Subject: Inspection vehicle for our basins and tanks

Hello,

We are the maintenance team of a process plant. Twice a year we drain cooling basins and fire-water tanks just to look at screens, welds and inlets. We want a tethered underwater ROV with a camera instead. We will build two a year, for ourselves and our sister site.

The water is fresh, 5 to 30 °C and up to 20 m deep, and we work up to 30 m away along the tether. The vehicle goes in through a 600 mm round manhole and should weigh no more than 18 kg. It must hold its place, level, in a 0.3 m/s flow from any side, and carry 1 kg (weight in water) of tools or samples. The camera should look at least 40° up and down. Our deck supply gives 48 V DC and 1,100 W. Protection is IP68 at working depth.

People handle it while it is live, so the 12 mm test finger must not reach a propeller. If the power fails while it carries nothing, it should come up by itself. In any case we must be able to haul it back and lift it out by the tether, with some jerking.

Our fitter must be able to change a drive without cutting a cable, and take the electronics out without dismantling the frame.

We are a general machine and sheet shop with one fitter. The lathe takes nothing longer than 300 mm, and there is no money for moulds or dies. Material and bought parts should stay under €3,500 a vehicle.

Please send us a design that we can build from.

Regards,
Plant maintenance

The designer's answer:

## What the water and the manhole ask

- **Pressure:** I size the hull for 30 m, 1.5 times the working depth: 0.294 MPa.
- **Flow:** 0.3 m/s gives 54 Pa with a drag factor of 1.2. On a side of 476 x 323 mm that is 8 N. Half the drag of 30 m of 9 mm tether adds 7 N, so about 16 N is needed each way. At 60° off the bow the exposed width is about 550 mm, which makes it 17 N.
- **Load:** 1 kg is 9.8 N. Hung from the bottom plate, 100 mm ahead of the middle, it also pitches the vehicle with 1 N m.
- **Recovery:** the mass budget was 13.8 kg, but the vehicle as drawn comes to about 14.7 kg, and 15.7 kg with 1 kg of load. What weighs 1 kg in water has a mass of more than 1 kg (steel 1.15 kg): jerk and tilt must be worked out again for the buyer's heaviest load. A 3 g jerk is 462 N.

## A round hull in a sheet frame

A box would suit the boards, but a flat 150 mm wall, 6 mm thick, sees about 0.5 x 0.294 x (150/6)² = 92 MPa, and its lid needs about 980 mm of seal. A 164 mm tube with a 7 mm wall sees 3.4 MPa, and each end seals on a 150 mm ring. The tube wins. A dome closes the bow, and a flat cap carries every cable at the stern.

The cap is 6 mm thick over a 134 mm bore: 45 MPa as a plain disc. At the tether gland's seat it is 4.45 mm thick; with a factor of 2 for the hole that makes 165 MPa, against 276 MPa yield.

For the frame I compare 4 mm aluminium with 10 mm HDPE. The plates take about 3.8 litres in HDPE, which floats. The same outline in aluminium weighs 2.6 kg in water and needs over 3 litres of foam. HDPE needs no such help, so 1.16 litres of foam at 200 kg/m³ trims the vehicle.

## Eight thrusters, and where their jets go

At 16 N each:

| Layout | Ahead | Sideways | Pitch control |
|---|---|---|---|
| 4 level at 45°, 4 upright | 45 N | 45 N | yes |
| 4 level, bow 45° and stern 15°, 4 upright | 54 N | 31 N | yes |
| 4 level, 2 upright amidships | as above | as above | none |

Two upright units can't answer the load's 1 N m. Four, at y ±165, can: the bow pair gives 4 N each, the stern pair 1 N each.

Stern units at 45° would blow through the side plates just where the stern saddle and the stern floats' shelves are housed. At 15° their jets pass outside, but for a graze at the plates' stern edges. Only the bow units need windows.

## A motor that may fill with water

Sealed motors would need eight rotating seals. I use flooded outrunners with potted windings and no shaft seal. To serve the price, I buy motor kits instead of finished thrusters; ducts, guards and propellers are printed.

| Axis | Needed | Available |
|---|---|---|
| Propeller, 16 N | 0.12 N m (jet 3.1 m/s, 50% efficiency assumed) | 0.25 N m rated, 0.4 peak, direct drive |
| Thrust bush, 19 N peak | PV 0.5 MPa m/s | 1.3 rated |
| Duct pad, 19 N at 44 mm | 26 N per insert | four M3 heat-set inserts |
| Camera tilt | 0.004 N m (30 g at 14 mm) | 0.07 N m rated |

A 4 mm shaft runs in two polymer bushes in a stainless stem. The propeller is 54 mm across in a 56 mm duct. Right- and left-handed propellers, four each, cancel their torques. The guards' openings pass nothing thicker than 9 mm.

## Seals that miss the sharp edges

Each flange has two radial rings. Their outside is 158 mm, so they pass the 159 mm mouth, with its cord groove and notch, untouched; then a 20° ramp leads them into the 156.6 mm seat. The 3.5 mm cord is squeezed to 2.8 mm, or 20%. A nylon cord locks the flange, so the tube needs no threads.

## Power and heat through 35 m of tether

Two 4 mm² cores make a loop of 0.31 Ω. A full load of 930 W arrives at 41 V and draws about 1,090 W from the deck. A converter makes 24 V. The control board holds the thrusters' sum at 36 A: four at their 9 A peak, or all eight at 4.5 A.

The converter loses about 45 W. The aluminium tray leads this through two shoes and screw-drawn wedges to the tube. At an estimated 0.6 K/W that is 27 K, or 57 °C in the warmest water; thrust is cut back from 70 °C.

## Lifting by the tether, not by its gland

The gland only seals. A braided grip on the tether pulls a wire-rope bridle fixed to the side plates' stern edges, 23 mm above the centre of mass and about 185 mm astern of it. From the upper stern corners, 120 mm above it, the vehicle would hang bow low, 34° off end-on, and need hands at the manhole's rim. Here it hangs 7° off, or 10° with its load, and fits a circle of at most 490 + 460 sin 10° = 570 mm. The taut legs pass the leads by about 25 mm. With the legs at 30°, each carries 462 / (2 cos 30°) = 267 N. The stop sleeves press on the HDPE with 3.6 MPa. Floats clipped along the tether must carry its weight in water, 0.6 N a metre; they aren't in the model yet. Thruster leads are clipped to the frame, and their slack hangs in loops at the stern.

## Pieces, made without tooling

| Family | Material | Process, and what it asks |
|---|---|---|
| Side plates, decks, saddles, shelves, bottom plate | HDPE | routed from one 10 mm sheet; corner reliefs for the cutter |
| Floats | rigid foam | sawn; plain blocks |
| Ballast | 316 | sawn bar, tapped |
| Bands | 316 | laser-cut, bent, rolled |
| Tube | 6061 | 340 mm is too long for the lathe: ends milled, seats honed |
| Flanges, cap, penetrators, gland | 6061 | turned, some then milled |
| Tray, rear bulkhead, stud plates | 5052 | laser-cut; tray bent; small holes drilled |
| Ducts, guards, cones, camera bulkhead | PETG | filament printed, flat feet |
| Propellers, motor bases, camera cradle | resin | resin printed for thin, smooth shapes |
| Stems, shafts, collars | 316 | turned; shafts ground |

Dome, motor kits, bushes, converters, motor controllers, computer, camera and servo are bought.

## Building and opening it

Thrusters are built and potted first, then each side with its deck. Saddles and bottom plate join the sides. The tube is laid in and banded, and the float shelves follow. The tray slides in from astern, its wedges are tightened, and the cap closes the hull.

For service the cap comes back 150 mm on slack leads and its eleven plugs pull straight out. With wedges and cord released, the tray slides out; frame, tube and floats stay. A thruster comes off by four screws, its clips and its penetrator, once three contacts are pushed out of their housing.

## Check against the brief

| Target | Verdict |
|---|---|
| 600 mm manhole | 570 mm at most on paper, as it hangs with its load; to be tested in a 600 mm ring |
| 18 kg | about 14.7 kg calculated, over the 13.8 kg budget; to be weighed |
| 20 m, IP68 | sized for 30 m; to be tested |
| 30 m reach | met: 35 m tether |
| 0.3 m/s, level | 54 N ahead and 31 N sideways leave 27 N at the weakest heading, against 17 N, but units that run astern give less than the 16 N counted; thrust to be tested both ways before release |
| 1 kg load | 64 N of lift on paper against 9.8 N, though less in fact, as lifting runs the upright units astern; to be tested |
| Camera 40° | met: 45° each way |
| 48 V, 1,100 W | open: about 1,090 W, but flexible 4 mm² cores may reach 0.35 Ω, which makes 1,120 W; the 36 A limit must come down to 35 A; to be tested |
| 12 mm finger | met: openings under 9 mm |
| Rises unpowered | trimmed 2 N light, but 20 m of bare tether weighs 12 N, so its floats must be sized first; to be tested |
| Haul-out | bridle to be tested at 462 N, or at the heaviest load's jerk if that is more |
| Drive change | met: no cable is cut |
| Electronics access | frame stays whole; moving the cap aside on its leads is to be tested |
| No moulds or dies, short lathe | met: the longest turned piece is 41 mm; who prints, hones and grinds must be asked |
| €3,500 | open until the parts list is priced, as it's not costed; served by motor kits, printed parts and one sheet for the frame |

Trade-offs I accept:

- All eight thrusters can't run at their rated 6 A together.
- When a bow unit runs astern, part of its jet strikes the dome.
- The level thrusters push 13 mm under the centre of drag. Full thrust ahead lifts the bow unless the upright units correct it with 1.3 N each.
- With its load aboard, a dead vehicle sinks and must be hauled up.
- A drive change opens the hull, so the seals must be tested again.

I don't accept hands that guide the hanging vehicle into the manhole, for they could be crushed at the rim. Before release it must pass a 600 mm ring on its bridle, with and without its load, with no hand on it and no lead caught.

Only software holds the power limit, and that can't stay so. If it fails, the converter can draw 27 A, or 1,300 W: a hardware limit must be added.

design.py (build123d, millimetres) builds the pieces and their assembly, and ends with product, the parts list, where each made piece names the folder of its shop programs. Its other words: bodies: what moves as one, the first standing still; joins: how the copies of a body hold; joints: a tree, each at 0 in the pose drawn; cables: drawn only; order: each copy with the way it comes from, and how far; show: about six seconds of the product at work; yearly: how many are made in a year; spec: the ratings, loads, sizes and flows of such a product; drives: what moves each axis; tools: tool points with their payload; balances: it walks, flies, swims or balances. Part 1 of 4:

FILE: design.py
"""Tethered underwater ROV: one pressure hull in a routed frame, eight flooded thrusters. Bow toward +y."""
import math
from functools import cache

from build123d import *


# ---- Threads: pitch and clearance hole
PITCH = {3: 0.5, 4: 0.7, 5: 0.8}
CLEAR = {2.2: 2.6, 2.5: 2.7, 2.9: 3.2, 3: 3.4, 4: 4.5, 4.2: 4.5, 5: 5.5}
PILOT = {2.2: 1.9, 2.9: 2.5, 4.2: 3}
PORT, STARBOARD = -1, 1
SIDES = (PORT, STARBOARD)

# ---- Hull, good for 30 m of water
AXIS_Z = 220
TUBE_D, TUBE_BORE, TUBE_L = 164, 150, 340
SEAT_D, SEAT_L, BORE_LEAD = 156.6, 32, 5
MOUTH_D, MOUTH_L, SEAT_LEAD, LEAD_ANGLE = 159, 9, 3.3, 20  # the seals (158 outside) pass cord groove, slot and notch untouched, then climb a ramp to the seat
SPIGOT_D, SPIGOT_L, SPIGOT_LEAD, FLANGE_BORE = 156.35, 30, 2, 134
LIP_D, LIP_T, EDGE = 168, 8, 0.5
SEAL_AT, SEAL_W, SEAL_ROOT = (13.5, 21.5), 4.7, 151  # grooves for O-rings 150 x 3.5
FACE_SEAL_D, FACE_SEAL_W, FACE_SEAL_DEPTH = 148.6, 3.6, 2  # groove for O-ring 146 x 2.6
CORD_D, CORD_AT, CORD_W, CORD_ROOT, CORD_ROOF = 2.6, 5.5, 3, 155.8, 161.6  # locking cord and its grooves
RIB_D, RIB_TOP, RIB_FOOT = 158.7, 8.5, 11.5  # the flange's rib that the cord locks
CORD_RAMP_D, CORD_RAMP_DEPTH, CORD_ANGLE = 25, 4, 20  # slot that the cord is fed in by
PRY_ANGLES = (135, 315)  # from the keel: slots of the same size under the lip, to lever the flange out by
KEY_D, KEY_L, KEY_GRIP, KEY_PROUD, NOTCH_W, NOTCH_DEPTH = 3, 10, 0.03, 3, 3.2, 4
CAP_PCD, CAP_SCREWS, TRAY_PCD = 160, 8, 142
TRAY_TAP, TRAY_DRILL = 7, 9
CAP_T = 6
DOME_R, DOME_WALL, DOME_SKIRT, DOME_RIM_T = 70, 4.5, 12, 4
RING_BORE, RING_T = 143, 3.04
LIP_Y = TUBE_L / 2 + LIP_T
CAP_Y = -LIP_Y - CAP_T
DOME_Y = LIP_Y + DOME_SKIRT

# ---- Cable entries: places on the cap, to starboard and up from its centre
ENTRY_R, ENTRY_FIRST, ENTRY_STEP = 52, -15, 30
ENTRY_RING = [(ENTRY_R * math.cos(a), ENTRY_R * math.sin(a)) for a in (math.radians(ENTRY_FIRST + ENTRY_STEP * k) for k in range(9))]
LEAD_ENTRIES, BLANK_AT = ENTRY_RING[:8], ENTRY_RING[8]
VENT_AT, SENSOR_AT, GLAND_AT = (-14, 16), (14, 16), (12, -30)
ENTRY_D, ENTRY_PITCH, ENTRY_HOLE, ENTRY_SHANK, ENTRY_PLAIN = 10, 1, 10.2, 15, 3  # M10 x 1
ENTRY_SEAL_D, ENTRY_SEAL_DEPTH = 14.4, 1.15  # seat for O-ring 11 x 1.5
ENTRY_AF, ENTRY_HEAD, CUP_D, CUP_TOP = 16, 7, 13, 14
ENTRY_BORE, CUP_BORE, CUP_DEPTH = 6, 9, 9
JACKET_DEPTH, CORE_D, CORE_PCD, TWIST_D = 18, 1.6, 2.8, 3.4  # a lead's jacket is bonded four diameters deep, for 250 N; its cores go on singly, then twisted
GLAND_D, GLAND_PITCH, GLAND_HOLE, GLAND_SHANK, GLAND_PLAIN = 20, 1.5, 20.5, 19, 3  # M20 x 1.5
GLAND_SEAL_D, GLAND_SEAL_DEPTH = 25.4, 1.55  # seat for O-ring 21 x 2
GLAND_AF, GLAND_HEAD, GLAND_TOP = 27, 8, 22
GLAND_BORE, BUSH_D, BUSH_L, BUSH_SQUEEZE, BUSH_POCKET = 9.5, 14, 11.6, 0.6, 14
FOLLOWER_D, FOLLOWER_L, FOLLOWER_NECK_D, FOLLOWER_NECK_L = 13.8, 7, 11.8, 6
GLAND_CUP, GLAND_CUP_DEPTH, TETHER_STRIPPED = 13, 14, 11
TETHER_CORES = ((-2.5, 0.8, 3.4), (2.5, 0.8, 3.4), (0, -2.8, 2))  # place and diameter of plus, minus and the data pair
NUT_D, NUT_L, NUT_NOSE, NUT_AT, NUT_AF, NUT_FLATS_L = 32, 20, 7, 12, 30, 8
NUT_TAP, NUT_DRILL, NUT_BORE = 11, 14, 12
TETHER_D, LEAD_D = 9, 4.5
GRIP_D, GRIP_L, LANYARD_D, BRIDLE_D = 11, 100, 6, 4  # the tether's strain relief
GRIP_COLLAR_D, GRIP_COLLAR_L = 15, 14
STOP_D, STOP_L = 12, 10  # sleeves swaged on the bridle's ends

# ---- Frame, all from one thickness of sheet
PLATE, SIDE_IN = 10, 130
HOUSING, PLAY, RELIEF_R = 3, 0.5, 2.1  # housings in the side plates and their corner reliefs
SIDE_OUT, HOUSED = SIDE_IN + PLATE, SIDE_IN + HOUSING
SIDE_OUTLINE = [(-142, 0), (165, 0), (192, 30), (226, 140), (216, 268), (176, 312), (-178, 312), (-196, 292), (-190, 200), (-168, 30)]
SIDE_CORNER = 12
JET_MARGIN, WINDOW_R = 1, 10
BRIDLE_AT, BRIDLE_HOLE = (-178, 204), 7  # 23 above the centre of mass, so that the vehicle hangs nearly end-on; a level or rising pull keeps the bridle off the leads
CROSS_NUT_D, CROSS_NUT_X, EDGE_HOLE_END, FRAME_SCREW_L = 8, 120, 113, 25  # M4 through the edges of the cross pieces into steel cross nuts
DECK_IN, DECK_Y, WING_OUT, WING_Y, DECK_CORNER, ROOT_RELIEF_R = 86, (-162, 166), 200, (-86, 144), 4, 3.3
WING_WINDOW, WING_WINDOW_AT, WING_LOBE_R = (26, 22), (165, -37), 16
DECK_SCREW_Y = (-132, -102, 158)
DECK_UNDER = AXIS_Z - PLATE / 2
BAND_Y, BAND_W, BAND_T = (-148, 0, 148), 25, 1.52
BAND_R, BAND_WRAP, BAND_BEND, EAR_OUT, STUD_X = 83.3, 82, 2, 126, (99, 116)
BAND_EDGE = 0.3  # its cut edges are brushed off all round
EAR_GAP = 1.5  # under the bands' ears, for the nuts to draw on
STUD_PLATE, STUD_PLATE_T, STUD_D, STUD_L = (33, 20), 3.04, 5, 35
LINER_T, LINER_W, LINER_WRAP = 1.5, 23, 356
SADDLE_Z, SADDLE_H, SADDLE_SCREW_GAP, CRADLE_R = 122, 32, 16, 83.4
HORN_Z, HORN_X, HORN_FOOT_X, HORN_R = 172, 78, 95, 8
SADDLE_Y, STERN_SADDLE_Y, STERN_SADDLE_Z, STERN_SADDLE_KNEES = BAND_Y[1:], -108, 176, (50, 100)  # the stern saddle's ends lie ahead of the stern floats
BOTTOM_Y, BOTTOM_Z, BOTTOM_L, BOTTOM_SCREW_GAP = 100, 19, 140, 100
BOTTOM_WINDOW, BOTTOM_WINDOW_X = (24, 100), (-98, 98)
BALLAST, BALLAST_X, BALLAST_Y = (25, 120, 25), (-28, 0, 28), 10  # with the trim weights they leave it level and 2 N light in fresh water
BALLAST_SCREW_L, BALLAST_TAP, BALLAST_DRILL = 20, 12, 15
BALLAST_HOLE_GAP, BALLAST_SHIFT = 60, 15  # the bars slide 15 fore and aft, for 3 degrees of pitch each way
TRIM_L, TRIM_X, TRIM_Y, TRIM_SHIFT = 12, (-63, 63), (30, 50), 55  # weights of 60 g (0.5 N in water) in long slots

# ---- Floats and their shelves
FLOAT_W, FLOAT_X, FLOAT_Z, FLOAT_EDGE = 46, 103, 269, 1.5
LONG_L, LONG_H, LONG_Y, LONG_SCREW_GAP = 118, 54, -93, 70  # they end ahead of the stern heave thrusters' screws
FRONT_L, FRONT_H, FRONT_Y, FRONT_SCREW_GAP = 84, 42, 48, 36
MIDDLE_L, MIDDLE_SCREW_Y, MIDDLE_OFFSET = 28, -14.5, 5.5
STERN_W, STERN_L, STERN_H, STERN_X, STERN_Y, STERN_Z, STERN_SCREW_GAP = 42, 65, 25, 108, -150, 168, 30
FLOAT_PILOT_DEPTH = 20
SHELF_Y, SHELF_SCREW_Y, SHELF_CORNER = (-152, 94), (-120, -35, 60), 3
STERN_SHELF_Y, STERN_SHELF_SCREW_Y = (-176, -118), (-157, -143)
TIE_Y, TIE_W, TIE_T, TIE_NOTCH = 19, 4.8, 1.2, 7

# ---- Thruster: z along its shaft toward the nose, x toward its pad
HEAVE_Y, HEAVE_Z = 165, 277
VECTOR_AT = ((185, 98), (198, -58))  # bow, stern
VECTOR_TOE = (45, -15)  # the bow jets cross the side plates by windows; the stern jets pass outside the plates and the bow thrusters
DUCT_BORE, DUCT_D, DUCT_END_D, DUCT_L = 56, 70, 67, 28
PAD_X, PAD_W, PAD_ROOT_W, PAD_TOP, PAD_HOLES = 44, 26, 34, 13, 16
VECTOR_PAD_X = 38  # all four vector thrusters lie in one plane, level with the centre of mass
INSERT_D, INSERT_L, INSERT_HOLE_DEPTH, PAD_SCREW_L = 4, 5.7, 7.5, 16  # M3 heat-set inserts in the pad
CLIP_SEAT_Y, CLIP_SEAT_W, CLIP_SEAT_TOP, CLIP_PILOT_DEPTH = 37, 22, 6, 8  # on each flank of a vector duct
GUARD_H, GUARD_RIM_T, GUARD_TOP_D, GUARD_BAR, GUARD_DEPTH, GUARD_SPOKES = 14, 2.5, 51, 2, 3.5, 12
GUARD_RING_D, GUARD_HUB_D, GUARD_PCD, GUARD_PILOT_DEPTH = 34, 12, 62, 12
HUB_D, HUB_Z, ARM_T, TIP_W, TIP_T, PRINT_PLAY = 32, 7.5, 3.2, 6, 4, 0.4
LEAD_R, LEAD_DEPTH, STATOR_BOSS_D, WINDING_R, WINDING_PORT = 11.5, 10, 24, 9.7, 2.6
POT_ANGLE, POT_H, POT_DEPTH, POT_WALL = 45, 10, 15, 1  # cup in which the lead is spliced to the winding and potted
NOSE_H, NOSE_SEAT, NOSE_SCREW_R, COLLAR_ROOM, COLLAR_ROOM_H, NOSE_VENT = 10, 3, 11, 11.2, 6.5, 7
TAIL_H, TAIL_SEAT, HEAD_ROOM_H, CONE_SKIRT = 5.5, 2, 3.8, 2
FLUSH_D, FLUSH_R, FLUSH_ANGLE = 3.5, 9, 25  # holes through bell, hub and tail cone, which let air out and water in
STEM_HEAD_D, STEM_HEAD_T, STEM_D, STEM_SEAT_D, STEM_BORE, STEM_L = 14, 1.5, 11, 9, 5.5, 23.5
SLEEVE_L, SLEEVE_FLANGE_D, SLEEVE_FLANGE_T = 6, 9.5, 0.75  # flanged polymer bush 4 x 5.5
SHAFT_BORE, JOURNAL_D, SHAFT_SEAT_D, SHAFT_SEAT_L, SHAFT_L, END_PLAY = 4, 3.94, 4.02, 9.5, 41, 0.15
SHAFT_HEAD_D, SHAFT_HEAD_T = 6, 1.5
SET_GROOVE_D, SET_GROOVE_W = 3.5, 3  # takes the collar's set screw
COLLAR_D, COLLAR_L, SMALL_EDGE = 10, 5, 0.3
STATOR_D, STATOR_L, STATOR_TEETH = 22.6, 16, 9
ROTOR_D, ROTOR_L, ROTOR_Z, ROTOR_WALL, ROTOR_END, ROTOR_BOSS_D, ROTOR_BOSS_L = 28, 20.5, -14.5, 1, 3.5, 9, 4.5
ROTOR_SCREW_R, MAGNETS, AIR_GAP = 9, 12, 0.4
PROP_D, PROP_PITCH, PROP_END, BLADES, BLADE_Z, BLADE_EDGE = 54, 65, 3, 3, -3, 0.8
BLADE_SECTIONS = ((11, 19, 2.6), (20, 26, 2), (28, 20, 1.4))  # radius, chord, thickness
DUCT_TOP = DUCT_L / 2
STEM_END = DUCT_TOP - STEM_L
SHAFT_Z, COLLAR_Z = ROTOR_Z - ROTOR_BOSS_L - SHAFT_HEAD_T, DUCT_TOP + SLEEVE_FLANGE_T + END_PLAY
POT_TOP, POT_IN = DUCT_TOP + POT_H, (STEM_HEAD_D + PRINT_PLAY) / 2
HEAVE_X, VECTOR_Z = SIDE_OUT + PAD_X, DECK_UNDER - VECTOR_PAD_X
VECTORS = [(x, y, toe) for (x, y), toe in zip(VECTOR_AT, VECTOR_TOE)]

# ---- Lead clips: each lead is clamped beside its thruster, and again where it leaves the frame for the cap
CLIP_BORE, CLIP_WALL, CLIP_W, CLIP_REACH, CLIP_HEEL = 4, 1.2, 8, 6.5, 4  # its screw draws it 0.5 into the lead's jacket
WING_CLIP_RUN, WING_CLIP_TURN = 36, 30  # under the wing: from the bow heave thruster's lead, aft and inboard
HEAVE_CLIP_Z, LOOP_CLIP_AT = 214, (-152, 84)  # on the side plate: for the stern heave lead and the stern vector lead
TWIN_CLIPS_AT = ((50, 204), (-75, 118), (-160, 118))  # on the side plate: for both bow leads
CLIP_RISE, CLIP_FOOT_T = CLIP_BORE / 2 + CLIP_WALL, 2 * CLIP_WALL

BULKHEAD_D, BULKHEAD_BORE, BULKHEAD_T = 149, 128, 4.76
LUG_X, LUG_Z, LUG_R, KEY_WAY_R = 32, (-36, -15), 5, 4
TRAY_W, TRAY_T, TRAY_TOP, TRAY_BEND, TRAY_FRONT = 124, 3.04, -6, 4, 130
TRAY_NOTCH_W, TRAY_NOTCH_L, TRAY_NOTCH_R, TRAY_SLOT, TRAY_SLOT_Y = 52, 11, 2, (96, 18), -5
TRAY_EAR_Z, EAR_SCREW_X, EAR_SCREW_Z = -35, 44, -25
GRIP = 0.04  # interference of plugs and clinched fasteners
STANDOFF_D, STANDOFF_L, CLINCH_HOLE, BOARD_T, BOARD_CORNER = 4.2, 10, 5.4, 1.6, 3
POWER, POWER_AT, POWER_HOLES = (120, 78), (0, -61), (111, 70)
CONTROL, CONTROL_AT, CONTROL_HOLES = (108, 50), (0, 32), (100, 42)
COMPUTER, COMPUTER_AT, COMPUTER_HOLES, COMPUTER_SHIFT = (85, 56), (-25, 89), (58, 49), 10  # Raspberry Pi 4 hole pattern
LINK, LINK_AT, LINK_HOLES = (44, 54), (-25, 89), (34, 44)
CONVERTER, CONVERTER_HOLES = (117, 61, 20), (106.7, 50.8)  # full-brick outline and hole pattern
SHOE_X, SHOE_L, SHOE_H, SHOE_LIP_W, SHOE_LIP_T = (43, 73), 60, 12, 18, 3  # leads the converter's heat to its wedge; y from the converter's middle
RAMP_ANGLE, RAMP_Y, RAMP_FOOT_X, SHOE_BLOCK_END = 15, -26, 60, 15
WEDGE_IN, WEDGE_Y, WEDGE_THREAD_L = 61.5, (-23, 29), 10
WEDGE_SCREW_X, WEDGE_SCREW_L, WEDGE_SCREW_HOLE, WASHER_T = 64.5, 60, 4.5, 0.5  # the screw floats 0.75 each way with its wedge; the raw bore and the tray stray 0.55
SHOE_GROOVE_D, SHOE_GROOVE_W, SHOE_GROOVE_X, GROOVE_DEPTH = 20, 5, 66, 2.5  # grooves in the ramps, so that the screw's holes leave no feather edge
WEDGE_GROOVE_W, WEDGE_GROOVE_X, WEDGE_GROOVE_L = 4, 64, 12
THERMISTOR_AT, LUG_D, LUG_T, LUG_BARREL = (-40, -24), 7, 0.8, (12, 4, 3.5)
EDGING_T, EDGING_LIP = 1, 1.5
LOGIC, LOGIC_AT, LOGIC_HOLE_GAP, LOGIC_EAR_T = (46, 32, 18), (22, 34), 54, 2.5
ESC, ESC_PITCH, ESC_Y, ESC_SOCKET_Z, PHASE_PLUG, ESC_PLUG_L = (6.5, 36, 20), 13, -16, 11, (11, 4.5), 12
ESC_X = [ESC_PITCH * (3.5 - k) for k in range(8)]
ESC_POWER_PINS, ESC_PIN_HOLE, XT_PITCH, XT_HOLE = (14, 6), 1.6, 10.9, 6
XH_PITCH, XH_H, XH_PLUG_H, XT90, XT_H, XT_PLUG_H = 2.5, 7, 9, (22, 10.5), 12, 24  # JST XH and XT90 connectors
POWER_SOCKETS = {"supply": (2, 0, 32), "pulses": (9, -34, 32), "sense": (5, -40, 22)}  # ways, and place on the board
VH, VH_H, VH_PLUG_H, VH_AT = (9.8, 9.7), 11, 16.5, (28, -19)  # JST VH, shrouded: the control board's 5 V inlet, whose plug fits none of its XH sockets
VH_PITCH, VH_PINS_OFF, VH_PIN_HOLE, VH_PEG_AT, VH_PEG_HOLE = 3.96, 0.35, 1.7, (-3.48, 3.75), 1.45  # its pins and its keying peg, from the shroud's middle
PH, PH_H, PH_PLUG_H, PH_AT, PH_PINS_OFF = (5.9, 4.5), 6, 8, (39, -19), 0.55  # JST PH: the main converter's enable line
CONTROL_SOCKETS = {"pulses": (9, -31, -19), "depth": (4, -8, -19), "aft leak": (2, 14, -19),
                   "computer": (6, -30, 19), "servo": (3, -13, 19), "bow leak": (2, 14, 19), "sense": (5, 1, 19), "heat": (2, 4, -19)}
INLET, INLET_AT, INLET_HOLES = (76, 36), (0, -113), (67, 18)  # hangs under the tray's stern, parts down, so that the board's +y points aft
INLET_MOUTHS = {"Tether": (-13.5, 27), "Data": (5, 19), "Sensor": (18, 19)}  # side-entry sockets, which face the cap through the tray's notch
INLET_SOCKETS = {"data": (2, 5, 2.5), "depth": (4, 18, 2.5)}
INLET_WIRE_X, INLET_WIRE_Y, INLET_WIRE_HOLE = (12, 24), -7, 3.2  # plus and minus to the main converter
XT_BACK, XT_PINS_BACK, XT_PIN_HOLE = 9, 25, 3.8  # XT90PW-M: its body behind the shroud, and its pins from the mouth
PROBE, PROBE_Z = (14, 3, 6), -69
TRAY_UNDER = TRAY_TOP - TRAY_T
TRAY_REAR = -TUBE_L / 2 + SPIGOT_L + BULKHEAD_T
BOARD_Z = TRAY_UNDER + STANDOFF_L

# ---- Camera tilt, from the dome's centre
MOUNT_T, MOUNT_ROOT_W, MOUNT_TIP_W, MOUNT_REACH, SERVO_ARM_X, PIVOT_ARM_X = 5, 44, 24, 15, -35, 24.5
MOUNT_WINDOW, MOUNT_WINDOW_Z, SERVO_ARM_T = (76, 26), (40, -48), 7
SERVO, SERVO_Y, SERVO_SCREW_GAP, SERVO_TAB_T = (22.5, 22.8, 12.2), -5.6, 28, 2.5  # MG90S micro servo
HORN, HORN_Y = (2.5, 15, 5), -3.5
CRADLE_W, CRADLE_H, CRADLE_BACK, CRADLE_T, CRADLE_ARM_T, CRADLE_ARM_H, CRADLE_BOSS = 48, 34, -14, 3, 5, 22, 3
CAMERA_W, CAMERA_HOLES, LENS_D, LENS_L, PIVOT_D, PIVOT_L = 32, 28, 14, 20, 3, 12
TILT = 45

DOWN = (Align.CENTER, Align.CENTER, Align.MAX)
UP = (Align.CENTER, Align.CENTER, Align.MIN)
FLIP = Rot(180, 0, 0)


# ======== Shared features
def half_section(*points):
    """A closed outline of (radius, z) points, ready to revolve about Z."""
    with BuildSketch(Plane.XZ) as section:
        with BuildLine():
            Polyline(*points, close=True)
        make_face()
    return section.sketch


def hexagon(across_flats, z=0):
    with BuildSketch(Plane.XY.offset(z)) as section:
        RegularPolygon(across_flats / 2, 6, major_radius=False)
    return section.sketch


def blind_hole(d, depth):
    Cylinder(d / 2, depth, align=DOWN, mode=Mode.SUBTRACT)


def tapped_hole(d, thread, drilled):
    blind_hole(d, thread)
    blind_hole(d - PITCH[d], drilled)


def housing(w, h):
    """Room for a square-edged piece w x h, with a relief for the cutter at each corner."""
    inset = RELIEF_R * 0.6
    with BuildSketch() as room:
        Rectangle(w + PLAY, h + PLAY)
        with GridLocations(w + PLAY - 2 * inset, h + PLAY - 2 * inset, 2, 2):
            Circle(RELIEF_R)
    return room.sketch


def span(ends):
    return ends[1] - ends[0]


def middle(ends):
    return sum(ends) / 2


def corners(size, at=(0, 0)):
    return [(at[0] + i * size[0] / 2, at[1] + j * size[1] / 2) for i in SIDES for j in SIDES]


def circle_of(d, count, first=0):
    return [(d / 2 * math.cos(a), d / 2 * math.sin(a)) for a in (math.radians(first + 360 * k / count) for k in range(count))]


def facing(origin, z_dir, x_dir=None):
    return Plane(origin, x_dir=x_dir, z_dir=z_dir).location


# ======== Frame
CAP_HOLES = circle_of(CAP_PCD, CAP_SCREWS, 180 / CAP_SCREWS)
TRAY_HOLES = circle_of(TRAY_PCD, 4, 45)
PAD_PATTERN = corners((PAD_HOLES, PAD_HOLES))
SHELF_Z, STERN_SHELF_Z = FLOAT_Z - PLATE / 2, STERN_Z - PLATE / 2
SADDLES = [(STERN_SADDLE_Y, STERN_SADDLE_Z), *((y, SADDLE_Z) for y in SADDLE_Y)]
HOUSINGS = [*((y, z, PLATE, SADDLE_H) for y, z in SADDLES), (BOTTOM_Y, BOTTOM_Z, BOTTOM_L, PLATE),
            (middle(SHELF_Y), SHELF_Z, span(SHELF_Y), PLATE), (middle(STERN_SHELF_Y), STERN_SHELF_Z, span(STERN_SHELF_Y), PLATE)]
SIDE_SCREWS = {"stern shelf": [(y, STERN_SHELF_Z) for y in STERN_SHELF_SCREW_Y],
               "saddle": [(y, z + s * SADDLE_SCREW_GAP / 2) for y, z in SADDLES for s in SIDES],
               "bottom": [(BOTTOM_Y + s * BOTTOM_SCREW_GAP / 2, BOTTOM_Z) for s in SIDES], "shelf": [(y, SHELF_Z) for y in SHELF_SCREW_Y]}
DECK_SCREWS = [(y, AXIS_Z) for y in DECK_SCREW_Y]
FRAME_SCREWS = [p for group in SIDE_SCREWS.values() for p in group]
SIDE_HOLES = [*FRAME_SCREWS, *DECK_SCREWS]
HEAVE_PAD_HOLES = [p for s in SIDES for p in corners((PAD_HOLES, PAD_HOLES), (s * HEAVE_Y, HEAVE_Z))]
VECTOR_PAD_HOLES = [(x + u, y + v) for x, y, toe in VECTORS for u, v in circle_of(PAD_HOLES * math.sqrt(2), 4, 45 + toe)]
PLATE_CLIPS = [((CLIP_REACH - HEAVE_Y, HEAVE_CLIP_Z), (-1, 0)), ((LOOP_CLIP_AT[0], LOOP_CLIP_AT[1] - CLIP_REACH), (0, 1))]  # the screw's place, and the way from it to the lead
SIDE_CLIP_HOLES = [*(at for at, _ in PLATE_CLIPS), *TWIN_CLIPS_AT]
WING_CLIP = Pos(HEAVE_X - LEAD_R, HEAVE_Y) * Rot(0, 0, -WING_CLIP_TURN) * Pos(CLIP_REACH, -WING_CLIP_RUN)
WING_CLIP_HOLE = (WING_CLIP.position.X, WING_CLIP.position.Y)
STUD_HOLES = [(x, y) for y in BAND_Y for x in STUD_X]
STUD_PLATE_AT = [(middle(STUD_X), y) for y in BAND_Y]
FLOAT_SCREW_Y = [*(LONG_Y + s * LONG_SCREW_GAP / 2 for s in SIDES), MIDDLE_SCREW_Y, *(FRONT_Y + s * FRONT_SCREW_GAP / 2 for s in SIDES)]
STERN_SCREW_Y = [STERN_Y + s * STERN_SCREW_GAP / 2 for s in SIDES]
BALLAST_HOLES = [(x, BALLAST_Y + s * BALLAST_HOLE_GAP / 2) for x in BALLAST_X for s in SIDES]
TRIM_AT = [(x, y) for x in TRIM_X for y in TRIM_Y]
# The mouths of the screw holes in the plates' edges
DECK_EDGE_HOLES = [(SIDE_IN, y, PLATE / 2) for y in DECK_SCREW_Y]
SADDLE_EDGE_HOLES, STERN_SADDLE_EDGE_HOLES = ([(*p, PLATE / 2) for p in corners((2 * HOUSED, SADDLE_SCREW_GAP), (0, z))] for z in (SADDLE_Z, STERN_SADDLE_Z))
BOTTOM_EDGE_HOLES = [(*p, PLATE / 2) for p in corners((2 * HOUSED, BOTTOM_SCREW_GAP))]
SHELF_EDGE_HOLES = [(HOUSED, y, PLATE / 2) for y in SHELF_SCREW_Y]
STERN_SHELF_EDGE_HOLES = [(HOUSED, y, PLATE / 2) for y in STERN_SHELF_SCREW_Y]


def cross_nut_holes(mouths):
    """For each screw a hole in the edge, and one through the plate for its nut."""
    for x, y, z in mouths:
        with Locations((math.copysign(CROSS_NUT_X, x), y)):
            Hole(CROSS_NUT_D / 2)
        with Locations(facing((x, y, z), (x, 0, 0))):
            blind_hole(CLEAR[4], abs(x) - EDGE_HOLE_END)


def jet_window(x, y, toe):
    """Passes the whole jet of a bow vector thruster, where it crosses the side plate."""
    sin, tan = math.sin(math.radians(toe)), math.tan(math.radians(toe))
    height = DUCT_BORE + 2 * JET_MARGIN
    with BuildSketch() as window:
        with Locations((y + (x - SIDE_IN - PLATE / 2) / tan, VECTOR_Z)):
            SlotOverall(math.ceil(height / abs(sin) + PLATE / abs(tan)), height)
    return window.sketch


@cache
def make_port_side_plate():
    """Lies on its outer face: x toward the bow, y up."""
    with BuildPart() as plate:
        with BuildSketch() as outline:
            Polygon(*SIDE_OUTLINE, align=None)
            fillet(outline.vertices(), SIDE_CORNER)
        extrude(amount=PLATE)
        extrude(jet_window(*VECTORS[0]), PLATE, mode=Mode.SUBTRACT)
        extrude(Pos(middle(WING_Y), AXIS_Z) * housing(span(WING_Y), PLATE), PLATE, mode=Mode.SUBTRACT)
        for y, z, w, h in HOUSINGS:
            extrude(Pos(y, z, PLATE) * housing(w, h), -HOUSING, mode=Mode.SUBTRACT)
        with Locations(*SIDE_HOLES):
            Hole(CLEAR[4] / 2)
        with Locations(*HEAVE_PAD_HOLES):
            Hole(CLEAR[3] / 2)
        with Locations(*SIDE_CLIP_HOLES):
            Hole(PILOT[2.9] / 2)
        with Locations(BRIDLE_AT):
            Hole(BRIDLE_HOLE / 2)
    return plate.part


def make_starboard_side_plate():
    with BuildPart() as plate:
        add(make_port_side_plate())
        mirror(about=Plane.YZ, mode=Mode.REPLACE)
    return plate.part


def make_deck():
    """Carries the bands inside the side plate; its wing passes through and carries two thrusters."""
    with BuildPart() as deck:
        with BuildSketch() as outline:
            with Locations(((DECK_IN + SIDE_IN) / 2, middle(DECK_Y))):
                Rectangle(SIDE_IN - DECK_IN, span(DECK_Y))
            with Locations(((SIDE_IN + WING_OUT) / 2, middle(WING_Y))):
                Rectangle(WING_OUT - SIDE_IN, span(WING_Y))
            columns = outline.vertices().group_by(Axis.X)
            fillet(columns[0] + columns[-1], DECK_CORNER)
            with Locations(VECTOR_AT[1]):
                Circle(WING_LOBE_R)
            fillet([v for v in outline.vertices() if abs(v.X - WING_OUT) < EDGE and abs(v.Y - VECTOR_AT[1][1]) <= WING_LOBE_R], DECK_CORNER)
            inset = ROOT_RELIEF_R * 0.6
            with Locations((SIDE_IN + inset, WING_Y[0] - inset), (SIDE_IN + inset, WING_Y[1] + inset)):
                Circle(ROOT_RELIEF_R, mode=Mode.SUBTRACT)
            with Locations(WING_WINDOW_AT):
                RectangleRounded(*WING_WINDOW, DECK_CORNER, mode=Mode.SUBTRACT)
        extrude(amount=PLATE)
        with Locations(*STUD_HOLES):
            Hole(CLEAR[STUD_D] / 2)
        with Locations(*STUD_PLATE_AT, WING_CLIP_HOLE):
            Hole(PILOT[2.9] / 2)
        with Locations(*VECTOR_PAD_HOLES):
            Hole(CLEAR[3] / 2)
        cross_nut_holes(DECK_EDGE_HOLES)
    return deck.part


def make_saddle():
    """Cross beam under the hull: x across, y up."""
    low, high = SADDLE_Z - SADDLE_H / 2, SADDLE_Z + SADDLE_H / 2
    half = [(HOUSED, low), (HOUSED, high), (HORN_FOOT_X, high), (HORN_X, HORN_Z)]
    with BuildPart() as saddle:
        with BuildSketch() as outline:
            Polygon(*half, *((-x, z) for x, z in reversed(half)), align=None)
            fillet([v for v in outline.vertices() if abs(v.X) < HOUSED], HORN_R)
            with Locations((0, AXIS_Z)):
                Circle(CRADLE_R, mode=Mode.SUBTRACT)
        extrude(amount=PLATE)
        cross_nut_holes(SADDLE_EDGE_HOLES)
    return saddle.part


def make_stern_saddle():
    """Lies ahead of the stern floats and carries the bare tube; its raised ends take the bridle's inward pull on the side plates."""
    low, high = STERN_SADDLE_Z - SADDLE_H / 2, STERN_SADDLE_Z + SADDLE_H / 2
    half = [*zip(STERN_SADDLE_KNEES, (SADDLE_Z - SADDLE_H / 2, low)), (HOUSED, low), (HOUSED, high)]
    with BuildPart() as saddle:
        with BuildSketch() as outline:
            Polygon(*half, *((-x, z) for x, z in reversed(half)), align=None)
            fillet([v for v in outline.vertices() if abs(v.X) < HOUSED], HORN_R)
            with Locations((0, AXIS_Z)):
                Circle(TUBE_D / 2, mode=Mode.SUBTRACT)
        extrude(amount=PLATE)
        cross_nut_holes(STERN_SADDLE_EDGE_HOLES)
    return saddle.part


def make_bottom_plate():
    """Ballast and trim weights slide fore and aft in its slots."""
    with BuildPart() as plate:
        with BuildSketch():
            Rectangle(2 * HOUSED, BOTTOM_L)
            with Locations(*((x, 0) for x in BOTTOM_WINDOW_X)):
                RectangleRounded(*BOTTOM_WINDOW, WINDOW_R, mode=Mode.SUBTRACT)
            with Locations(*BALLAST_HOLES):
                SlotCenterToCenter(2 * BALLAST_SHIFT, CLEAR[4], rotation=90, mode=Mode.SUBTRACT)
            with Locations(*((x, 0) for x in TRIM_X)):
                SlotCenterToCenter(2 * TRIM_SHIFT, CLEAR[4], rotation=90, mode=Mode.SUBTRACT)
        extrude(amount=PLATE)
        cross_nut_holes(BOTTOM_EDGE_HOLES)
    return plate.part


def make_float_shelf():
    inner = FLOAT_X - FLOAT_W / 2
    with BuildPart() as shelf:
        with BuildSketch() as outline:
            with Locations(((inner + HOUSED) / 2, middle(SHELF_Y))):
                Rectangle(HOUSED - inner, span(SHELF_Y))
            fillet(outline.vertices().group_by(Axis.X)[0], SHELF_CORNER)
            with Locations((FLOAT_X + FLOAT_W / 2 + TIE_NOTCH, TIE_Y)):
                RectangleRounded(2 * TIE_NOTCH + 1, 2 * TIE_NOTCH, ROOT_RELIEF_R, mode=Mode.SUBTRACT)
        extrude(amount=PLATE)
        with Locations(*((FLOAT_X, y) for y in FLOAT_SCREW_Y)):
            Hole(CLEAR[4.2] / 2)
        cross_nut_holes(SHELF_EDGE_HOLES)
    return shelf.part


def make_stern_shelf():
    inner = STERN_X - STERN_W / 2
    with BuildPart() as shelf:
        with BuildSketch() as outline:
            with Locations(((inner + HOUSED) / 2, middle(STERN_SHELF_Y))):
                Rectangle(HOUSED - inner, span(STERN_SHELF_Y))
            fillet(outline.vertices().group_by(Axis.X)[0], SHELF_CORNER)
        extrude(amount=PLATE)
        with Locations(*((STERN_X, y) for y in STERN_SCREW_Y)):
            Hole(CLEAR[4.2] / 2)
        cross_nut_holes(STERN_SHELF_EDGE_HOLES)
    return shelf.part


# Width, length, height, and the screws' places along the block
LONG_FLOAT = (FLOAT_W, LONG_L, LONG_H, [s * LONG_SCREW_GAP / 2 for s in SIDES])
FRONT_FLOAT = (FLOAT_W, FRONT_L, FRONT_H, [s * FRONT_SCREW_GAP / 2 for s in SIDES])
MIDDLE_FLOAT = (FLOAT_W, MIDDLE_L, FRONT_H, [MIDDLE_OFFSET])
STERN_FLOAT = (STERN_W, STERN_L, STERN_H, [s * STERN_SCREW_GAP / 2 for s in SIDES])


def float_block(w, length, h, screws):
    with BuildPart() as block:
        with BuildSketch(Plane.XZ):
            with Locations((0, h / 2)):
                RectangleRounded(w, h, FLOAT_EDGE)
        extrude(amount=length / 2, both=True)
        with Locations(*(Pos(0, y) * FLIP for y in screws)):
            blind_hole(PILOT[4.2], FLOAT_PILOT_DEPTH)
    return block.part


def make_long_float():
    return float_block(*LONG_FLOAT)


def make_front_float():
    return float_block(*FRONT_FLOAT)


def make_middle_float():
    return float_block(*MIDDLE_FLOAT)


def make_stern_float():
    return float_block(*STERN_FLOAT)


def make_cable_tie():
    """Round a front float and its shelf, with the head on top."""
    h = FRONT_H + PLATE
    with BuildPart() as tie:
        with BuildSketch(Plane.XZ):
            with Locations((0, h / 2 - PLATE)):
                RectangleRounded(FLOAT_W + 2 * TIE_T, h + 2 * TIE_T, TIE_T)
                Rectangle(FLOAT_W, h, mode=Mode.SUBTRACT)
        extrude(amount=TIE_W / 2, both=True)
        with Locations((0, 0, FRONT_H)):
            Box(6, 7.5, 5, align=UP)
    return tie.part


def clip_for(*sides):
    """A band that loops round a lead on each of these sides of its screw. It sits on z = 0, and the leads run along y."""
    ends = [-CLIP_HEEL, CLIP_HEEL, *(s * CLIP_REACH for s in sides)]
    with BuildPart() as clip:
        with BuildSketch(Plane.XZ):
            with Locations((min(ends), 0)):
                Rectangle(max(ends) - min(ends), CLIP_FOOT_T, align=Align.MIN)
            with Locations(*((s * CLIP_REACH, CLIP_RISE) for s in sides)):
                Circle(CLIP_RISE)
                Circle(CLIP_BORE / 2, mode=Mode.SUBTRACT)
        extrude(amount=CLIP_W / 2, both=True)
        Hole(CLEAR[2.9] / 2)
    return clip.part


def make_lead_clip():
    return clip_for(1)


def make_twin_clip():
    return clip_for(-1, 1)


def make_ballast_bar():
    with BuildPart() as bar:
        Box(*BALLAST, align=UP)
        with Locations(FLIP), GridLocations(0, BALLAST_HOLE_GAP, 1, 2):
            tapped_hole(4, BALLAST_TAP, BALLAST_DRILL)
    return bar.part


def make_trim_weight():
    """A slice of the ballast's bar."""
    with BuildPart() as weight:
        Box(BALLAST[0], TRIM_L, BALLAST[2], align=UP)
        with Locations(FLIP):
            tapped_hole(4, BALLAST_TAP, BALLAST_DRILL)
    return weight.part


def make_stud_plate():
    """Lies under a deck with two studs clinched in it, so that they can't turn with their nuts. It is aluminium, which flows into the harder studs' ribs."""
    with BuildPart() as plate:
        with BuildSketch():
            RectangleRounded(*STUD_PLATE, DECK_CORNER)
        extrude(amount=STUD_PLATE_T)
        with GridLocations(span(STUD_X), 0, 2, 1):
            Hole(STUD_D / 2)
        Hole(CLEAR[2.9] / 2)
    return plate.part


# The band leaves the hull on a short tangent, then turns out into its ear
WRAP = math.radians(BAND_WRAP)
EAR_R, EAR_Z = BAND_BEND + BAND_T, PLATE / 2 + EAR_GAP
BAND_TANGENT = (BAND_R * math.cos(WRAP) - EAR_R * (1 - math.cos(WRAP)) - EAR_Z) / math.sin(WRAP)
EAR_ROOT = (BAND_R + EAR_R) * math.sin(WRAP) + BAND_TANGENT * math.cos(WRAP)


def make_band():
    """About the hull's axis, its ears just over the decks."""
    with BuildPart() as band:
        with BuildSketch(Plane.XZ):
            with BuildLine():
                for r, bend, z in ((BAND_R, EAR_R, EAR_Z), (BAND_R + BAND_T, BAND_BEND, EAR_Z + BAND_T)):
                    arc = CenterArc((0, 0), r, 90, -BAND_WRAP)
                    tangent = Line(arc @ 1, arc @ 1 + (arc % 1) * BAND_TANGENT)
                    turn = JernArc(tangent @ 1, tangent % 1, bend, BAND_WRAP)
                    Line(turn @ 1, (EAR_OUT, z))
                Line((EAR_OUT, EAR_Z), (EAR_OUT, EAR_Z + BAND_T))
                mirror(about=Plane.YZ)
            make_face()
        extrude(amount=BAND_W / 2, both=True)
        fillet([e for e in band.edges().filter_by(Axis.Z) if abs(e.center().X) > EAR_OUT - EDGE], DECK_CORNER)
        chamfer(band.faces().filter_by(Axis.Y).edges().filter_by(Axis.Z, reverse=True), BAND_EDGE)
        with Locations(*((s * x, 0) for s in SIDES for x in STUD_X)):
            Hole(CLEAR[5] / 2)
    return band.part


def make_liner():
    r = TUBE_D / 2
    with BuildPart() as liner:
        revolve(half_section((r, -LINER_W / 2), (r + LINER_T, -LINER_W / 2), (r + LINER_T, LINER_W / 2), (r, LINER_W / 2)), Axis.Z, LINER_WRAP)
    return liner.part


# ======== Hull
def make_hull_tube():
    """Along z, with x toward the keel."""
    end, bore, seat, wide, roof = TUBE_L / 2, TUBE_BORE / 2, SEAT_D / 2, MOUTH_D / 2, CORD_ROOF / 2
    near, far = CORD_AT - CORD_W / 2, CORD_AT + CORD_W / 2
    mouth = [(r, end - depth) for r, depth in (
        (bore, SEAT_L + BORE_LEAD), (bore + BORE_LEAD * math.tan(math.radians(30)), SEAT_L), (seat, SEAT_L), (seat, MOUTH_L + SEAT_LEAD), (wide, MOUTH_L),
        (wide, far), (roof, far), (roof, near), (wide, near), (wide, EDGE), (wide + EDGE * math.tan(math.radians(30)), 0), (TUBE_D / 2, 0))]
    with BuildPart() as tube:
        revolve(half_section(*mouth, *((r, -z) for r, z in reversed(mouth))), Axis.Z)
        with Locations(*((CAP_PCD / 2, 0, s * end) for s in SIDES)):
            Box(PLATE, NOTCH_W, 2 * NOTCH_DEPTH, mode=Mode.SUBTRACT)
        with Locations(*(Rot(0, 0, s * CORD_ANGLE) * Pos((TUBE_D + CORD_RAMP_D) / 2 - CORD_RAMP_DEPTH, 0, s * (end - CORD_AT)) for s in SIDES)):
            Cylinder(CORD_RAMP_D / 2, CORD_W, mode=Mode.SUBTRACT)
    return tube.part


SPIGOT_NOSE_D = SPIGOT_D - 2 * SPIGOT_LEAD * math.tan(math.radians(LEAD_ANGLE))
FLANGE_GROOVES = [(0, CORD_AT + CORD_W / 2, CORD_ROOT), *((z, SEAL_W, SEAL_ROOT) for z in SEAL_AT)]  # start, width, root


def make_flange():
    """Its shoulder on z = 0, the spigot up."""
    bore, lip, spigot = FLANGE_BORE / 2, LIP_D / 2, SPIGOT_D / 2
    with BuildPart() as flange:
        revolve(half_section((bore, EDGE - LIP_T), (bore + EDGE, -LIP_T), (lip - EDGE, -LIP_T), (lip, EDGE - LIP_T), (lip, -EDGE), (lip - EDGE, 0), (RIB_D / 2, 0), (RIB_D / 2, RIB_TOP),
                             (spigot, RIB_FOOT), (spigot, SPIGOT_L - SPIGOT_LEAD), (SPIGOT_NOSE_D / 2, SPIGOT_L), (bore + EDGE, SPIGOT_L), (bore, SPIGOT_L - EDGE)), Axis.Z)
        for z, w, root in FLANGE_GROOVES:
            revolve(half_section((root / 2, z), (lip, z), (lip, z + w), (root / 2, z + w)), Axis.Z, mode=Mode.SUBTRACT)
        with Locations(*(Rot(0, 0, angle) * Pos((LIP_D + CORD_RAMP_D) / 2 - CORD_RAMP_DEPTH, 0) for angle in PRY_ANGLES)):
            Cylinder(CORD_RAMP_D / 2, CORD_W, align=DOWN, mode=Mode.SUBTRACT)
        with BuildSketch(Plane.XY.offset(-LIP_T)):
            Circle((FACE_SEAL_D + FACE_SEAL_W) / 2)
            Circle((FACE_SEAL_D - FACE_SEAL_W) / 2, mode=Mode.SUBTRACT)
        extrude(amount=FACE_SEAL_DEPTH, mode=Mode.SUBTRACT)
        with Locations(*CAP_HOLES):
            blind_hole(3, LIP_T)
        with Locations((CAP_PCD / 2, 0)):
            blind_hole(KEY_D - KEY_GRIP, LIP_T)
        with Locations(*((x, y, SPIGOT_L) for x, y in TRAY_HOLES)):
            tapped_hole(3, TRAY_TAP, TRAY_DRILL)
    return flange.part


def make_locking_cord():
    """Starts at the slot in the tube, where its tail lies out for pliers."""
    r = (CORD_ROOT + CORD_ROOF) / 4
    with BuildPart() as cord:
        with BuildSketch(Plane.XZ):
            with Locations((r, 0)):
                Circle(CORD_D / 2)
        revolve(axis=Axis.Z, revolution_arc=350)
        with Locations(Pos(r, 0.5, 0) * Rot(0, 0, -50) * Rot(0, 90, 0)):
            Cylinder(CORD_D / 2 - 0.1, PLATE, align=UP)
    return cord.part


SMALL_ENTRIES = [*LEAD_ENTRIES, BLANK_AT, VENT_AT, SENSOR_AT]


def make_rear_cap():
    """Its outer face on z = 0."""
    with BuildPart() as cap:
        Cylinder(LIP_D / 2, CAP_T, align=DOWN)
        chamfer(cap.edges().filter_by(GeomType.CIRCLE), EDGE)
        with Locations(*CAP_HOLES):
            Hole(CLEAR[3] / 2)
        with Locations(*SMALL_ENTRIES):
            CounterBoreHole(ENTRY_HOLE / 2, ENTRY_SEAL_D / 2, ENTRY_SEAL_DEPTH)
        with Locations(GLAND_AT):
            CounterBoreHole(GLAND_HOLE / 2, GLAND_SEAL_D / 2, GLAND_SEAL_DEPTH)
    return cap.part


def make_dome():
    inner = DOME_R - DOME_WALL
    with BuildPart() as dome:
        with BuildSketch(Plane.XZ):
            with BuildLine():
                Polyline((inner, DOME_SKIRT), (inner, 0), (LIP_D / 2, 0), (LIP_D / 2, DOME_RIM_T), (DOME_R, DOME_RIM_T), (DOME_R, DOME_SKIRT))
                CenterArc((0, DOME_SKIRT), DOME_R, 0, 90)
                CenterArc((0, DOME_SKIRT), inner, 0, 90)
                Line((0, DOME_SKIRT + inner), (0, DOME_SKIRT + DOME_R))
            make_face()
        revolve(axis=Axis.Z)
        with Locations(*CAP_HOLES):
            Hole(CLEAR[3] / 2)
    return dome.part


def make_dome_ring():
    with BuildPart() as ring:
        Cylinder(LIP_D / 2, RING_T, align=UP)
        Hole(RING_BORE / 2)
        with Locations(*CAP_HOLES):
            Hole(CLEAR[3] / 2)
    return ring.part


def entry_bolt(top):
    """An M10 bulkhead bolt: its head bears on z = 0, and a round boss rises to top."""
    r, boss, tip = ENTRY_D / 2, CUP_D / 2, ENTRY_PITCH * 0.8
    with BuildPart() as bolt:
        revolve(half_section((0, -ENTRY_SHANK), (r - tip, -ENTRY_SHANK), (r, tip - ENTRY_SHANK), (r, 0), (boss, 0), (boss, top - EDGE), (boss - EDGE, top), (0, top)), Axis.Z)
        extrude(hexagon(ENTRY_AF), ENTRY_HEAD)
    return bolt.part


def make_penetrator():
    with BuildPart() as penetrator:
        add(entry_bolt(CUP_TOP))
        with Locations((0, 0, CUP_TOP)):
            CounterBoreHole(ENTRY_BORE / 2, CUP_BORE / 2, CUP_DEPTH)
    return penetrator.part


BLANK_TOP = ENTRY_HEAD + 1


def make_blank_plug():
    return entry_bolt(BLANK_TOP)


def make_vent():
    with BuildPart() as vent:
        add(entry_bolt(CUP_TOP - 3))
        with Locations((0, 0, CUP_TOP - 3)):
            Cylinder(ENTRY_AF / 2, 6, align=UP)
        chamfer(vent.edges().sort_by(Axis.Z)[-1], 1)
    return vent.part


def make_depth_sensor():
    with BuildPart() as sensor:
        add(entry_bolt(CUP_TOP - 3))
        with Locations((0, 0, CUP_TOP - 3)):
            blind_hole(3.2, 2)
    return sensor.part


def filling(cup, depth, bore, length):
    """Epoxy in a cup and the bore under it; its top on z = 0."""
    with BuildPart() as plug:
        Cylinder(cup / 2 - 0.02, depth, align=DOWN)
        Cylinder(bore / 2 - 0.02, length, align=DOWN)
    return plug.part


LEAD_CORES = circle_of(CORE_PCD, 3, 90)


def make_lead_potting():
    """Its outer length grips the jacket. The rest is the water block: it caps the jacket's end and surrounds each core, which is bared and tinned solid for 6 mm inside it."""
    with BuildPart() as plug:
        add(filling(CUP_BORE, CUP_DEPTH, ENTRY_BORE, CUP_TOP + ENTRY_SHANK))
        blind_hole(LEAD_D, JACKET_DEPTH)
        with Locations(*LEAD_CORES):
            Hole(CORE_D / 2)
    return plug.part


def make_tether_potting():
    """The same water block for the tether, poured from inside."""
    length = GLAND_SHANK + GLAND_TOP - BUSH_POCKET
    with BuildPart() as plug:
        add(filling(GLAND_CUP, GLAND_CUP_DEPTH, GLAND_BORE, length))
        with Locations((0, 0, -TETHER_STRIPPED)):
            blind_hole(TETHER_D, length)
        for x, up, d in TETHER_CORES:
            with Locations((x, -up)):
                Hole(d / 2)
    return plug.part


def make_tether_gland():
    r, tip = GLAND_D / 2, GLAND_PITCH * 0.8
    with BuildPart() as gland:
        revolve(half_section((0, -GLAND_SHANK), (r - tip, -GLAND_SHANK), (r, tip - GLAND_SHANK), (r, GLAND_TOP - tip), (r - tip, GLAND_TOP), (0, GLAND_TOP)), Axis.Z)
        extrude(hexagon(GLAND_AF), GLAND_HEAD)
        with Locations((0, 0, GLAND_TOP)):
            CounterBoreHole(GLAND_BORE / 2, BUSH_D / 2, BUSH_POCKET)
        with Locations(Pos(0, 0, -GLAND_SHANK) * FLIP):
            blind_hole(GLAND_CUP, GLAND_CUP_DEPTH)
    return gland.part


def make_gland_nut():
    """Drives the follower onto the bush. Its mouth is on z = 0."""
    with BuildPart() as nut:
        Cylinder(NUT_D / 2, NUT_L, align=UP)
        fillet(nut.edges().sort_by(Axis.Z)[-1], NUT_NOSE)
        chamfer(nut.edges().sort_by(Axis.Z)[0], EDGE)
        with Locations(*((s * (NUT_AF + PLATE) / 2, 0) for s in SIDES)):
            Box(PLATE, NUT_D, NUT_FLATS_L, align=UP, mode=Mode.SUBTRACT)
        with Locations(FLIP):
            blind_hole(GLAND_D, NUT_TAP)
            blind_hole(GLAND_D - GLAND_PITCH, NUT_DRILL)
        Hole(NUT_BORE / 2)
    return nut.part

def make_gland_bush():
    """Shut in on all sides by the gland's pocket and the follower, so that its squeeze goes onto the tether. Drawn at its free length."""
    return make_ring(TETHER_D, BUSH_D, BUSH_L)


def make_gland_follower():
    """Slides in the gland's pocket and keeps the nut's turning from the bush; its neck lines the nut's bore, so that the tether can't chafe there."""
    with BuildPart() as follower:
        Cylinder(FOLLOWER_D / 2, FOLLOWER_L, align=UP)
        chamfer(follower.edges().sort_by(Axis.Z)[0], SMALL_EDGE)
        Cylinder(FOLLOWER_NECK_D / 2, FOLLOWER_L + FOLLOWER_NECK_L, align=UP)
        with Locations((0, 0, FOLLOWER_L + FOLLOWER_NECK_L)):
            CounterSinkHole(GLAND_BORE / 2, GLAND_BORE / 2 + EDGE, counter_sink_angle=90)
    return follower.part


def make_tether_grip():
    """The collar of a braided stocking, which tightens on the tether as its lanyard pulls; stocking and lanyard are among the cables."""
    with BuildPart() as grip:
        Cylinder(GRIP_COLLAR_D / 2, GRIP_COLLAR_L)
        chamfer(grip.edges().filter_by(GeomType.CIRCLE), 1)
        Hole(TETHER_D / 2)
    return grip.part


def make_lead_splice():
    with BuildPart() as splice:
        Box(14, 14, 18)
        fillet(splice.edges(), 3)
        Hole(LEAD_D / 2)
    return splice.part


# ======== Thruster
GUARD_HOLES = circle_of(GUARD_PCD, 4, 45)
NOSE_HOLES = [(0, s * NOSE_SCREW_R) for s in SIDES]
ROTOR_HOLES = [(0, s * ROTOR_SCREW_R) for s in SIDES]
FLUSH_HOLES = [p for s in SIDES for p in circle_of(2 * FLUSH_R, 2, s * FLUSH_ANGLE)]


def duct_on_pad(pad_x):
    bore, end = DUCT_BORE / 2, DUCT_END_D / 2
    with BuildPart() as duct:
        with BuildSketch(Plane.XZ):
            with BuildLine():
                Polyline((end, -DUCT_TOP), (bore + EDGE, -DUCT_TOP), (bore, EDGE - DUCT_TOP), (bore, DUCT_TOP - EDGE), (bore + EDGE, DUCT_TOP), (end, DUCT_TOP))
                ThreePointArc((end, DUCT_TOP), (DUCT_D / 2, 0), (end, -DUCT_TOP))
            make_face()
        revolve(axis=Axis.Z)
        with BuildSketch(Plane.XY.offset(-DUCT_TOP)) as pad:
            Polygon((bore, -PAD_ROOT_W / 2), (pad_x, -PAD_W / 2), (pad_x, PAD_W / 2), (bore, PAD_ROOT_W / 2), align=None)
            fillet(pad.vertices().group_by(Axis.X)[-1], 2)
            Circle(GUARD_PCD / 2, mode=Mode.SUBTRACT)
        extrude(amount=DUCT_TOP + PAD_TOP)
        with Locations((0, 0, DUCT_TOP)), PolarLocations(GUARD_PCD / 2, 4, 45):
            Box(2 * TIP_W, TIP_W + PRINT_PLAY, TIP_T, align=DOWN, mode=Mode.SUBTRACT)
        with Locations(*(end_face * Pos(x, y, DUCT_TOP) for end_face in (Pos(), FLIP) for x, y in GUARD_HOLES)):
            blind_hole(PILOT[2.2], GUARD_PILOT_DEPTH)
        with Locations(*(facing((pad_x, y, z), (1, 0, 0)) for y, z in PAD_PATTERN)):
            blind_hole(INSERT_D, INSERT_HOLE_DEPTH)
    return duct.part


def make_duct():
    return duct_on_pad(PAD_X)


CLIP_SEATS = {s: facing((CLIP_REACH, s * CLIP_SEAT_Y, 0), (0, s, 0), (-1, 0, 0)) for s in SIDES}


def make_vector_duct():
    """On a low pad, with a seat for a lead clip on each flank, so that it serves on either side."""
    with BuildPart() as duct:
        add(duct_on_pad(VECTOR_PAD_X))
        with BuildSketch(Plane.XY.offset(-DUCT_TOP)):
            RectangleRounded(CLIP_SEAT_W, 2 * CLIP_SEAT_Y, EDGE)
            Circle(GUARD_PCD / 2, mode=Mode.SUBTRACT)
        extrude(amount=DUCT_TOP + CLIP_SEAT_TOP)
        with Locations(*CLIP_SEATS.values()):
            blind_hole(PILOT[2.9], CLIP_PILOT_DEPTH)
    return duct.part


def make_guard():
    """A basket of rings and spokes, with openings under 12 mm; it sits on z = 0."""
    rim, top, under = DUCT_END_D / 2, GUARD_TOP_D / 2, GUARD_H - GUARD_DEPTH
    with BuildPart() as guard:
        Cylinder(rim, GUARD_RIM_T, align=UP)
        Hole(DUCT_BORE / 2)
        with BuildSketch(Plane.XY.offset(under)):
            for r in (top, GUARD_RING_D / 2):
                Circle(r)
                Circle(r - GUARD_BAR, mode=Mode.SUBTRACT)
            Circle(GUARD_HUB_D / 2)
            with PolarLocations(0, GUARD_SPOKES // 4, 30, 180):
                Rectangle(GUARD_RING_D - GUARD_BAR, GUARD_BAR)
        extrude(amount=GUARD_DEPTH)
        root, foot = (GUARD_RING_D - GUARD_BAR) / 2, rim - EDGE
        spoke = extrude(half_section((root, under), (top - GUARD_BAR + EDGE, under), (foot - GUARD_RIM_T, GUARD_RIM_T), (foot, GUARD_RIM_T),
                                     (top - EDGE / 2, GUARD_H), (root, GUARD_H)), GUARD_BAR / 2, both=True, mode=Mode.PRIVATE)
        with PolarLocations(0, GUARD_SPOKES):
            add(spoke)
        with Locations(*GUARD_HOLES):
            Hole(CLEAR[2.2] / 2)
    return guard.part


def pot_outline(inset, z):
    """The splice cup in plan, a sector of the hub toward +x, made smaller all round by inset."""
    apex, flank = inset / math.sin(math.radians(POT_ANGLE)), HUB_D * math.tan(math.radians(POT_ANGLE))
    with BuildSketch(Plane.XY.offset(z)) as outline:
        Circle(HUB_D / 2 - inset)
        Circle(POT_IN + inset, mode=Mode.SUBTRACT)
        Polygon((apex, 0), (apex + HUB_D, -flank), (apex + HUB_D, flank), align=None, mode=Mode.INTERSECT)
    return outline.sketch


def make_motor_base():
    """A hub on four streamlined arms, whose tips lie in the duct's recesses. The winding's ends come up into its cup by a port that the stator closes."""
    tip_in, tip_out = DUCT_BORE / 2 - EDGE, DUCT_END_D / 2 - PRINT_PLAY
    with BuildPart() as arm:
        for r, low, thick in ((HUB_D / 2 - 2, HUB_Z, ARM_T), (tip_in + EDGE, DUCT_TOP - TIP_T, ARM_T - EDGE)):
            with BuildSketch(Plane.YZ.offset(r)):
                with Locations((0, (low + DUCT_TOP) / 2)):
                    Ellipse((DUCT_TOP - low - EDGE) / 2, thick / 2, rotation=90)
        loft()
        with Locations(((tip_in + tip_out) / 2, 0, DUCT_TOP)):
            Box(tip_out - tip_in, TIP_W, TIP_T, align=DOWN)
    with BuildPart() as base:
        with Locations((0, 0, DUCT_TOP)):
            Cylinder(HUB_D / 2, DUCT_TOP - HUB_Z, align=DOWN)
            Cylinder(STATOR_BOSS_D / 2, STEM_L - STATOR_L, align=DOWN)
        with PolarLocations(0, 4, 45):
            add(arm.part)
        with Locations((0, 0, DUCT_TOP)):
            CounterBoreHole(STEM_D / 2 + 0.1, POT_IN, STEM_HEAD_T)
        extrude(pot_outline(0, DUCT_TOP), POT_H)
        extrude(pot_outline(POT_WALL, POT_TOP), -POT_DEPTH, mode=Mode.SUBTRACT)
        with Locations((WINDING_R, 0)):
            Hole(WINDING_PORT / 2)
        with Locations(*NOSE_HOLES):
            Hole(PILOT[2.2] / 2)
        with Locations(*GUARD_HOLES):
            Hole(CLEAR[2.2] / 2)
    return base.part


def make_lead_bond():
    """Fills the cup and its port. It holds the jacket's end and, under that, the three splices to the solid winding wire, which aren't drawn"""
    with BuildPart() as bond:
        extrude(pot_outline(POT_WALL + 0.02, POT_TOP), -POT_DEPTH)
        with Locations((WINDING_R, 0, STEM_END + STATOR_L)):
            Cylinder(WINDING_PORT / 2 - 0.02, POT_DEPTH - LEAD_DEPTH, align=UP)
        with Locations((LEAD_R, 0, POT_TOP)):
            blind_hole(LEAD_D, LEAD_DEPTH)
    return bond.part


def cone(height):
    with BuildPart() as fairing:
        with BuildSketch(Plane.XZ):
            with Locations((0, CONE_SKIRT)):
                Ellipse(HUB_D / 2, height - CONE_SKIRT)
            Rectangle(HUB_D / 2, height, align=Align.MIN, mode=Mode.INTERSECT)
            Rectangle(HUB_D / 2, CONE_SKIRT, align=Align.MIN)
        revolve(axis=Axis.Z)
    return fairing.part


def make_nose_cone():
    with BuildPart() as nose:
        add(cone(NOSE_H))
        room = COLLAR_ROOM / 2
        revolve(half_section((0, 0), (room, 0), (room, COLLAR_ROOM_H), (0, COLLAR_ROOM_H + room)), Axis.Z, mode=Mode.SUBTRACT)
        extrude(pot_outline(-PRINT_PLAY, 0), NOSE_H, mode=Mode.SUBTRACT)
        Hole(NOSE_VENT / 2)
        with Locations(*((x, y, NOSE_H) for x, y in NOSE_HOLES)):
            CounterBoreHole(CLEAR[2.2] / 2, 2.5, NOSE_H - NOSE_SEAT)
    return nose.part


def make_tail_cone():
    with BuildPart() as tail:
        add(cone(TAIL_H))
        with Locations(FLIP):
            blind_hole(ROTOR_BOSS_D + PRINT_PLAY, HEAD_ROOM_H)
        with Locations(*((x, y, TAIL_H) for x, y in ROTOR_HOLES)):
            CounterBoreHole(CLEAR[3] / 2, 3.1, TAIL_H - TAIL_SEAT)
        with Locations(*FLUSH_HOLES):
            Hole(FLUSH_D / 2)
    return tail.part
